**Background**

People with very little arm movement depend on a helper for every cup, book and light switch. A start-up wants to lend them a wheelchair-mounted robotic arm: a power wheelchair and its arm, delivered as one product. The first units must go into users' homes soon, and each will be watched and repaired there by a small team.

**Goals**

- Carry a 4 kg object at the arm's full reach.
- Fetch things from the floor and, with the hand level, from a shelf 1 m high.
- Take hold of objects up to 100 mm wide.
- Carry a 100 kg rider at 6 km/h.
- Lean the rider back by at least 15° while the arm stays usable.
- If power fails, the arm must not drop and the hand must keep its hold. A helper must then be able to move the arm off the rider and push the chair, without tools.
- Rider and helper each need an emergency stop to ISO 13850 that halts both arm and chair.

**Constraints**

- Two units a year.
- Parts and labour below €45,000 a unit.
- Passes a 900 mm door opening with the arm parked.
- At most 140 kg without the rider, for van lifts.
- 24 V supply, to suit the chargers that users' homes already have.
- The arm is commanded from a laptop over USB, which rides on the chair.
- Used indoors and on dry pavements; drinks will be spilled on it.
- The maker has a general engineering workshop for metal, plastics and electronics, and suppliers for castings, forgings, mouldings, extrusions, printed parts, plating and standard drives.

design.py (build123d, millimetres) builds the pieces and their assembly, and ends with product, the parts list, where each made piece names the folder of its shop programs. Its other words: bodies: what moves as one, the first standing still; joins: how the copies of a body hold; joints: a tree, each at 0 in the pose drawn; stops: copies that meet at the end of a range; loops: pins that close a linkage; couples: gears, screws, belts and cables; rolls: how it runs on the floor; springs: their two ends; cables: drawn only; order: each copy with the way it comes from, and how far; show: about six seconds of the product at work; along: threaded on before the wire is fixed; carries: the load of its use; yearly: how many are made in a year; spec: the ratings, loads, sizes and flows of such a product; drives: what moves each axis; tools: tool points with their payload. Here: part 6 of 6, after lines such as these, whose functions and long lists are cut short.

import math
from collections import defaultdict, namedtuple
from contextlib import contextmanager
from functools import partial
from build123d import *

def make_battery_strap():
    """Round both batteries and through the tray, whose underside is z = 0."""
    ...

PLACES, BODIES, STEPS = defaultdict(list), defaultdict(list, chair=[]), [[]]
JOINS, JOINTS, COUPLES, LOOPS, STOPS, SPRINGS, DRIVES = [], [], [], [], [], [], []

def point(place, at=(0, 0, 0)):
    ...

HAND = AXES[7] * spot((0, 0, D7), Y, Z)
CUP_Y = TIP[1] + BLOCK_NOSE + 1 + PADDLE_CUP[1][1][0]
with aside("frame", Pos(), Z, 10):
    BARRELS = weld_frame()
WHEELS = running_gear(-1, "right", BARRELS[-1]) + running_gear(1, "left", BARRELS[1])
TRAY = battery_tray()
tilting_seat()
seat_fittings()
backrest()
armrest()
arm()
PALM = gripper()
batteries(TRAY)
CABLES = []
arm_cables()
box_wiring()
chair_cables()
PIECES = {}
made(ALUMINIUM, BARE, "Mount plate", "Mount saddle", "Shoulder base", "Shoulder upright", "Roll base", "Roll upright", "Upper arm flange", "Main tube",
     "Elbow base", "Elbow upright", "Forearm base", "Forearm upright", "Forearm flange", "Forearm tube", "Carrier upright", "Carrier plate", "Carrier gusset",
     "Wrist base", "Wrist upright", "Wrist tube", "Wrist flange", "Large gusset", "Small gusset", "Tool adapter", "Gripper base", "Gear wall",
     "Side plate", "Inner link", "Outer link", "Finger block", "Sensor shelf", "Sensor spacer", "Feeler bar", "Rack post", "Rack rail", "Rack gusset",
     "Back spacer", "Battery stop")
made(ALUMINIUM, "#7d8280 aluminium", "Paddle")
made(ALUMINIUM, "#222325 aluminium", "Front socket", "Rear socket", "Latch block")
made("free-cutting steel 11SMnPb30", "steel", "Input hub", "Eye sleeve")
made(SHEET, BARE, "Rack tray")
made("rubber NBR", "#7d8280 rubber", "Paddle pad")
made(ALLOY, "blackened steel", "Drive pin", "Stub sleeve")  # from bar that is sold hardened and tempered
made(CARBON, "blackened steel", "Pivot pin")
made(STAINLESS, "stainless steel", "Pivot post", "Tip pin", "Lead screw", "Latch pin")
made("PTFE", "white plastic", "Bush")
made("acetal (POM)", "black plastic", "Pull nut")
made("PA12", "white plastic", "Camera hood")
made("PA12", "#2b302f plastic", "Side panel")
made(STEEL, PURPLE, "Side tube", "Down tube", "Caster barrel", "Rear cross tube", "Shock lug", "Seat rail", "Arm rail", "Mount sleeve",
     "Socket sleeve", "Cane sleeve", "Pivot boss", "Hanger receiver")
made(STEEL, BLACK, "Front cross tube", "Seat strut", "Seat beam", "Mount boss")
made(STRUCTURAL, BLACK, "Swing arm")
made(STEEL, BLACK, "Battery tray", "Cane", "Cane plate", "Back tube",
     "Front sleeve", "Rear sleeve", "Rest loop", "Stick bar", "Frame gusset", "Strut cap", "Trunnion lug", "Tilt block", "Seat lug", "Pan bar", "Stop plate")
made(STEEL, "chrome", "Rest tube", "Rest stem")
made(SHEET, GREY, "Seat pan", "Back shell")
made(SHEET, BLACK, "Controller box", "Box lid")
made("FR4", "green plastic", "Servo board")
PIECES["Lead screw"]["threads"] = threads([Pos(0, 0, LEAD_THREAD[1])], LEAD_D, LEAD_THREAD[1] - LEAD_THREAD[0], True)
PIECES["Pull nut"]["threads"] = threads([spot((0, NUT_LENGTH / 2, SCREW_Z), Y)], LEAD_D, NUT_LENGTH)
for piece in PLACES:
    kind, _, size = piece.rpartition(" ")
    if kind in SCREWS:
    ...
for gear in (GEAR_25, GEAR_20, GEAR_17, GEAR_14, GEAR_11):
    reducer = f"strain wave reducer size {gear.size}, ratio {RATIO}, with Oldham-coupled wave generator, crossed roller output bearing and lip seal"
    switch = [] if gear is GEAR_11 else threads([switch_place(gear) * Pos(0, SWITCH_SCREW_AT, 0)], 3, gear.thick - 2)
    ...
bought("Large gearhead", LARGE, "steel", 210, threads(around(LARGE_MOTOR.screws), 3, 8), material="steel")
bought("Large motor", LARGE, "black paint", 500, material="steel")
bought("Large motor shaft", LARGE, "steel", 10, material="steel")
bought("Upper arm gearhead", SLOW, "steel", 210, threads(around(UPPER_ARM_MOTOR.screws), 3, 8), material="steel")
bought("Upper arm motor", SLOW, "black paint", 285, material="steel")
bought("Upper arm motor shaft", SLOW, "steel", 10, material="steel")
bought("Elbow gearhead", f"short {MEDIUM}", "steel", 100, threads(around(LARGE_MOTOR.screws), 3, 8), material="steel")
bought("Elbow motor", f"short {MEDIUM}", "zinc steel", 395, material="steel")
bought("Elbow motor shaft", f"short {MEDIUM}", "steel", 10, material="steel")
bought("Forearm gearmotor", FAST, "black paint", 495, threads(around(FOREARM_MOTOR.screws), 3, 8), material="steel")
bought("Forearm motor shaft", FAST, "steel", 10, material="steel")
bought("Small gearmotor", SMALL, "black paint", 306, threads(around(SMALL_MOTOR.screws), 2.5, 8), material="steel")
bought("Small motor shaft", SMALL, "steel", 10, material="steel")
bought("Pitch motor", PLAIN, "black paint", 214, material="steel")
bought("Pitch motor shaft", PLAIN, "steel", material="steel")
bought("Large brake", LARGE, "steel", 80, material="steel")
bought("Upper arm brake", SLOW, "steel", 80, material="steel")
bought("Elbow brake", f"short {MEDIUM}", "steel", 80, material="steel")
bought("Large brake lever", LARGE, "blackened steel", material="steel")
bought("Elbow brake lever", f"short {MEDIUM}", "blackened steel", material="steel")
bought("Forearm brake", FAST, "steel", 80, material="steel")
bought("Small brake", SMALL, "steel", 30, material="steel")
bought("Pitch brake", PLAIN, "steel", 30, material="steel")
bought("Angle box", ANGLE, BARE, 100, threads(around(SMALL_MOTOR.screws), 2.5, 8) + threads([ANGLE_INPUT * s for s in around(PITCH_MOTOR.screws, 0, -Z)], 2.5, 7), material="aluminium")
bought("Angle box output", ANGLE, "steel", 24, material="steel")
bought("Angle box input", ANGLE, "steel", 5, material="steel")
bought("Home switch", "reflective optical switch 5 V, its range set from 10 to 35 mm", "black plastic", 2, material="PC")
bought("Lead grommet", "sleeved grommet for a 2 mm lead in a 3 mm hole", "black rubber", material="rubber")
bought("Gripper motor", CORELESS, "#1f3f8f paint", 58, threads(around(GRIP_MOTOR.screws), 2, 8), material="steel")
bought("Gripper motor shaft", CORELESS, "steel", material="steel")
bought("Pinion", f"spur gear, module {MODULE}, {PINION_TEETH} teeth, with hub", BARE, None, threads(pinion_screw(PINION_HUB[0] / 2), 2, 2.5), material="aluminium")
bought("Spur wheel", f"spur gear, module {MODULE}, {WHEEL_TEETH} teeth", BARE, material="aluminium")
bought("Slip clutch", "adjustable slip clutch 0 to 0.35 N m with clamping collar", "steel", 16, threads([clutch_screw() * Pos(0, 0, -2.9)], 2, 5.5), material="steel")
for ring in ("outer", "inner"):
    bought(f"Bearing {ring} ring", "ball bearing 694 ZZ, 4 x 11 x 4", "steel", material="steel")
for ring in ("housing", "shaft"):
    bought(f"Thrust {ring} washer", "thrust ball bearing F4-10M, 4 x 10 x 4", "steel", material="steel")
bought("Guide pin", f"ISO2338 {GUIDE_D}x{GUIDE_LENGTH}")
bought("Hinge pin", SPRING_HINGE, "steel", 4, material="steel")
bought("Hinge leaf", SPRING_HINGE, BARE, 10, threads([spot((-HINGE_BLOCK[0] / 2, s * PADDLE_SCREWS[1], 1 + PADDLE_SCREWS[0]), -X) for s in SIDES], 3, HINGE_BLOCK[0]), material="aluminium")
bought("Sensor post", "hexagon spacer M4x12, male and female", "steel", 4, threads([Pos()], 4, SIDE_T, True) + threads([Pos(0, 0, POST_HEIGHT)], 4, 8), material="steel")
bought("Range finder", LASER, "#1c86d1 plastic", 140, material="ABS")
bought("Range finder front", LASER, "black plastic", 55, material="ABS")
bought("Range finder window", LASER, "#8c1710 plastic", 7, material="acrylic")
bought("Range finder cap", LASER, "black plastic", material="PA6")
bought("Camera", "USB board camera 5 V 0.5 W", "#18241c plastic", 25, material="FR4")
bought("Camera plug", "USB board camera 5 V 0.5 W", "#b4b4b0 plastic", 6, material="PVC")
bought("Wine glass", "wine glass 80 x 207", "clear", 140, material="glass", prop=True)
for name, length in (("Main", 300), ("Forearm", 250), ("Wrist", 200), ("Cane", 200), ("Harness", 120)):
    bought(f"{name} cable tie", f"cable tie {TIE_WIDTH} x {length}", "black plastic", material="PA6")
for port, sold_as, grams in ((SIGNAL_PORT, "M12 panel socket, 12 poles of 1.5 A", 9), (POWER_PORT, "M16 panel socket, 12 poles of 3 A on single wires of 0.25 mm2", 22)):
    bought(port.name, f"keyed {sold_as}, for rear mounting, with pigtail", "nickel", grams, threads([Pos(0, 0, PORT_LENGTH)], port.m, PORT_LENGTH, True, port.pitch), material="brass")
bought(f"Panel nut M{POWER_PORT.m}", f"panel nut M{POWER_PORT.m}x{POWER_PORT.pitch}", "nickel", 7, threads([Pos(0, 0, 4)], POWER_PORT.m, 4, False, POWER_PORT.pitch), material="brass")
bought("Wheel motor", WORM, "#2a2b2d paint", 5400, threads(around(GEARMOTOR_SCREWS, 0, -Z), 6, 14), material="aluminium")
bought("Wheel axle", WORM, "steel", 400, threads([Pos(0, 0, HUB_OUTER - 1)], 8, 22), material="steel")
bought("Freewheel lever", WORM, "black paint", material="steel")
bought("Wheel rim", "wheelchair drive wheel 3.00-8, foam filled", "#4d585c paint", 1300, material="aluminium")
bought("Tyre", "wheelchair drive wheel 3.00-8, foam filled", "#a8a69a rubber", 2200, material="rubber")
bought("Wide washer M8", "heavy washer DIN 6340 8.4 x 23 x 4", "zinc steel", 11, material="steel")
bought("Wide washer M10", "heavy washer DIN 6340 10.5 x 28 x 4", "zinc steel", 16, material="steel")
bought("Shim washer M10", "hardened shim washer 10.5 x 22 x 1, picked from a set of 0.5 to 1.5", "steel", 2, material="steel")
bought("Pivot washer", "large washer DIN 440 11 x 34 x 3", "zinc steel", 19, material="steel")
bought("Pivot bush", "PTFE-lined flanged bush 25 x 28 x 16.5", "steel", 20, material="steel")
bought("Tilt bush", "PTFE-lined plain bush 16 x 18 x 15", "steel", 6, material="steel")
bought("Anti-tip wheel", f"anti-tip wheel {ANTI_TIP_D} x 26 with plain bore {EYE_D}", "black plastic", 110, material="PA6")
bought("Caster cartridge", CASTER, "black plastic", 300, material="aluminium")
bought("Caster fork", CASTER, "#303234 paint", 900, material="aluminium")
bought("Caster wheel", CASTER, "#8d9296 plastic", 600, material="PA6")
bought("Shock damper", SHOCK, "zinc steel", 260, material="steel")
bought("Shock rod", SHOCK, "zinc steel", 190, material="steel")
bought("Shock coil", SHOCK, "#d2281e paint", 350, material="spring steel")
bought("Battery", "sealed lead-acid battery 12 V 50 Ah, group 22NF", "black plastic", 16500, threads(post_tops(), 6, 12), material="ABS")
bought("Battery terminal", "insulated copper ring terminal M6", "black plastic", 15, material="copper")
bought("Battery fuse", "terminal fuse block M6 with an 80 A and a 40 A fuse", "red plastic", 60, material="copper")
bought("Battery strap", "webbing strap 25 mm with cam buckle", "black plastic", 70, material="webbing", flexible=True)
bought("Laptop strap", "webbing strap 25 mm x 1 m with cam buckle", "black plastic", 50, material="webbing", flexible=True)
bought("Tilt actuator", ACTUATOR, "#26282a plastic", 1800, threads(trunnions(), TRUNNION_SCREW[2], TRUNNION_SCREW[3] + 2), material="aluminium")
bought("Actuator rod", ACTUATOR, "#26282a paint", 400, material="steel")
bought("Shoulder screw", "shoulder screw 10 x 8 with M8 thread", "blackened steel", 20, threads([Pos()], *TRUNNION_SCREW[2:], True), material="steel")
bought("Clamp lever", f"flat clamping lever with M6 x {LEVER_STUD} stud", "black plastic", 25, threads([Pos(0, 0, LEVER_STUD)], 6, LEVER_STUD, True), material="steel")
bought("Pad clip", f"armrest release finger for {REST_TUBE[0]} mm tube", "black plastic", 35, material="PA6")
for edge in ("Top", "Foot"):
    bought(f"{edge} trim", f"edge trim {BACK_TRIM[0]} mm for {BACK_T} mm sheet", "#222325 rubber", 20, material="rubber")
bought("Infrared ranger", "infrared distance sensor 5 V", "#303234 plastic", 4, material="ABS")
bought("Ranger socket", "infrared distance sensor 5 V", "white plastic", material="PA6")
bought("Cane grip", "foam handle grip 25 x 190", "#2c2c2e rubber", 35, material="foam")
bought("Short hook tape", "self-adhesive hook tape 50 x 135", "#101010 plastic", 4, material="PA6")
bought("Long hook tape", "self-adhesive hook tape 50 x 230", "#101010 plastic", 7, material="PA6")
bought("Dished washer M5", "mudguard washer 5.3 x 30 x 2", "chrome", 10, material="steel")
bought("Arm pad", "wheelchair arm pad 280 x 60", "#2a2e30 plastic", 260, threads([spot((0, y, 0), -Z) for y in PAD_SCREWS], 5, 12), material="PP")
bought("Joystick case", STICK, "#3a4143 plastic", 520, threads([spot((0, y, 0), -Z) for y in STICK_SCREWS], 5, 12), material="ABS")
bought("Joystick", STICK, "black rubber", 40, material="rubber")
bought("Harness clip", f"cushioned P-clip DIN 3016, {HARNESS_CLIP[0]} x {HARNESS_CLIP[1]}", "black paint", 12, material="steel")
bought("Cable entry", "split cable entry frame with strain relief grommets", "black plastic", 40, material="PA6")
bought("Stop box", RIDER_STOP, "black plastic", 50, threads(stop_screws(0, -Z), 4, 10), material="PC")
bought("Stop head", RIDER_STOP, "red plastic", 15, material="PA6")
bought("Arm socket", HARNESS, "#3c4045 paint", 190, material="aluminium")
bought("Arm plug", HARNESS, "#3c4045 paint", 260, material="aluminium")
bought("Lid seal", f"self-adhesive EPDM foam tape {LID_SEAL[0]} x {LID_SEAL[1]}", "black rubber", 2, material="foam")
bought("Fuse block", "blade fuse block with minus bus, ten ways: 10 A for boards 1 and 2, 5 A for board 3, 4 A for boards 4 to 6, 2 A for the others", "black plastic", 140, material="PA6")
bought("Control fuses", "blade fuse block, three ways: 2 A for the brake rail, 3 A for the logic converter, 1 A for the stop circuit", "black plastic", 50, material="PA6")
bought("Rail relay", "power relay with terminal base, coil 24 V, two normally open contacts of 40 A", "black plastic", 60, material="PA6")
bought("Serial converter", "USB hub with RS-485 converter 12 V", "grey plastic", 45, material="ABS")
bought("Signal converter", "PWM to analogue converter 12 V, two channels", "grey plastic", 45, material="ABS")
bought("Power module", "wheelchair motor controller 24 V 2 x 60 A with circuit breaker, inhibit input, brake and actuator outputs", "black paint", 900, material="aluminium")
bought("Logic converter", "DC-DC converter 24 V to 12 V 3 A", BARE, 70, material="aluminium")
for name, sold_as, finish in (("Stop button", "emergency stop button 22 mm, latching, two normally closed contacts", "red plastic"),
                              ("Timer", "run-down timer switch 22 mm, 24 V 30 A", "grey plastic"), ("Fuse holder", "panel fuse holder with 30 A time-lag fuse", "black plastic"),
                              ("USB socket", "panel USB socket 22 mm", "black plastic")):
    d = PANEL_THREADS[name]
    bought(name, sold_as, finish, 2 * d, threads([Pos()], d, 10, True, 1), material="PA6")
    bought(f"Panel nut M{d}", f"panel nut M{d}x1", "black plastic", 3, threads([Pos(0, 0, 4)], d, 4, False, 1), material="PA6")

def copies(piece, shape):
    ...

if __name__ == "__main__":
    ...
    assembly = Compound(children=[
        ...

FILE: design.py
        *copies("Battery strap", make_battery_strap()),  # Battery strap
    ])

product = {
    "name": "Wheelchair-mounted robotic arm",
    "yearly": 2,

    "pieces": PIECES,
    "bodies": BODIES,
    "joins": JOINS,
    "joints": JOINTS,
    "couples": COUPLES,
    "loops": LOOPS,
    "stops": STOPS,
    "springs": SPRINGS,
    # The motors move the load; whenever an axis stands still its brake holds it, and its motor is off.
    # J1, J2, J3 and J5 carry 4 kg at full reach within their continuous ratings; that of J1 and J2 is their gear's limit for average torque.
    "drives": DRIVES,
    # 24 V, 120 A peak: two 12 V batteries in series; an 80 A fuse on the plus post, then 8 mm leads to the power module.
    # 24 V, 30 A, and 31 A with every axis at its limit: a 40 A fuse on the plus post, a 30 A time-lag fuse in each lead at the box, then the timer.
    # 24 V motor rail: the relay's first contact, the fuse block, and a fused pair of 1.5 mm2 to each servo board; the transistors of its bridge bear 35 A.
    # 24 V, 1.5 A brake rail: a 2 A control fuse, the relay's second contact, then on the grey ribbon to each board. Without current the brakes are on.
    # On a board two switches lie in series with the brake: the processor works one, and the board's own motor rail holds the other shut.
    # So a blown axis fuse drops that brake without the processor, which is told by its fault input and stops the other axes.
    # Stop buttons: one beside the rider's joystick, one on the lid. Their first contacts lie in series with a 1 A control fuse and the relay's coil, their second with the power module's inhibit input.
    # So either button cuts the arm's drives and the chair's, and all brakes fall in; the timer or a blown main fuse brakes the arm likewise.
    # Without power, hand levers lift the brakes of J1, J2 and J4, and a freewheel lever on each gearmotor lets the chair be pushed.
    # 12 V, 3 A logic rail: logic converter, from the timer through a 3 A control fuse; on the ribbon, with RS-485, from the serial converter to each board, which makes its 5 V.
    # The laptop that commands the boards is strapped into the rack and plugs into the lid's USB socket; it is left out.
    # The arm's harness leaves the box by one 107-pole plug; J1, J2 and J4 plug in at their encoders.
    # J3, J5 and J6 plug into M16 sockets on their tubes: two contacts of 3 A for each motor lead, two for the brake, five for the encoder. J7 has an M12 socket of 1.5 A.
    # J1 to J4 motors, brakes, encoders and home switches: boards 1 to 4, a 6 mm cable each, with motor cores of 0.75 mm2; the switch's lead breaks out at the joint.
    # J5 to J7 likewise: boards 5 to 7, with cables of 5, 5 and 4 mm.
    # The boards limit the current to the peak torques: J1 and J2 7.6 A, J3 3.5 A, J4 3 A, J5 3.5 A, J6 2.5 A, J7 1 A; over the rated current, for a limited time only.
    # Gripper motor (0.6 A peak) and encoder: board 8. Range finder: board 8's sensor plug. Camera: the serial converter's USB hub.
    # Infrared rangers: the sensor plugs of boards 1 to 4, a 2.5 mm cable each.
    # Wheel motors (60 A peak) and their brakes, and the tilt actuator (5 A): power module. Joystick with the chair's on-off switch: its bus cable.
    # Wheel encoders: through the signal converter to boards 9 and 10, whose bridges give it the chair's two commands.
    "cables": CABLES,
    "order": STEPS[0],
    "rolls": {"along": [0, -1, 0], "wheels": WHEELS},
    "tools": [{"on": PALM, "at": point(HAND, (0, CUP_Y, 0)), "payload_kg": 4}],
    "carries": [{"on": ["Seat pan-1"], "newtons": 1000}],
    "show": [
        {"move": {"J1": -3, "J2": -15, "J3": -53, "J4": -31, "J5": -14, "J6": -29, "J7": 33}, "seconds": 1.3},
        {"move": {"J7": 78}, "seconds": 0.6},
        {"move": {"J1": 19, "J2": -11, "J3": 33, "J4": 17, "J5": 20, "J6": -31, "J7": -5, "roll": 300}, "seconds": 2},
        {"move": {"gripper": 2, "glass": 200}, "seconds": 0.7},
        {"move": {"gripper": -10, "tilt": 30}, "seconds": 1.6},
    ],
    # Mass: 14 kg of arm and controller; gripper, sensors and chair are estimated at 98 kg.
    "spec": {"grams": 112000, "volts": 24},
}
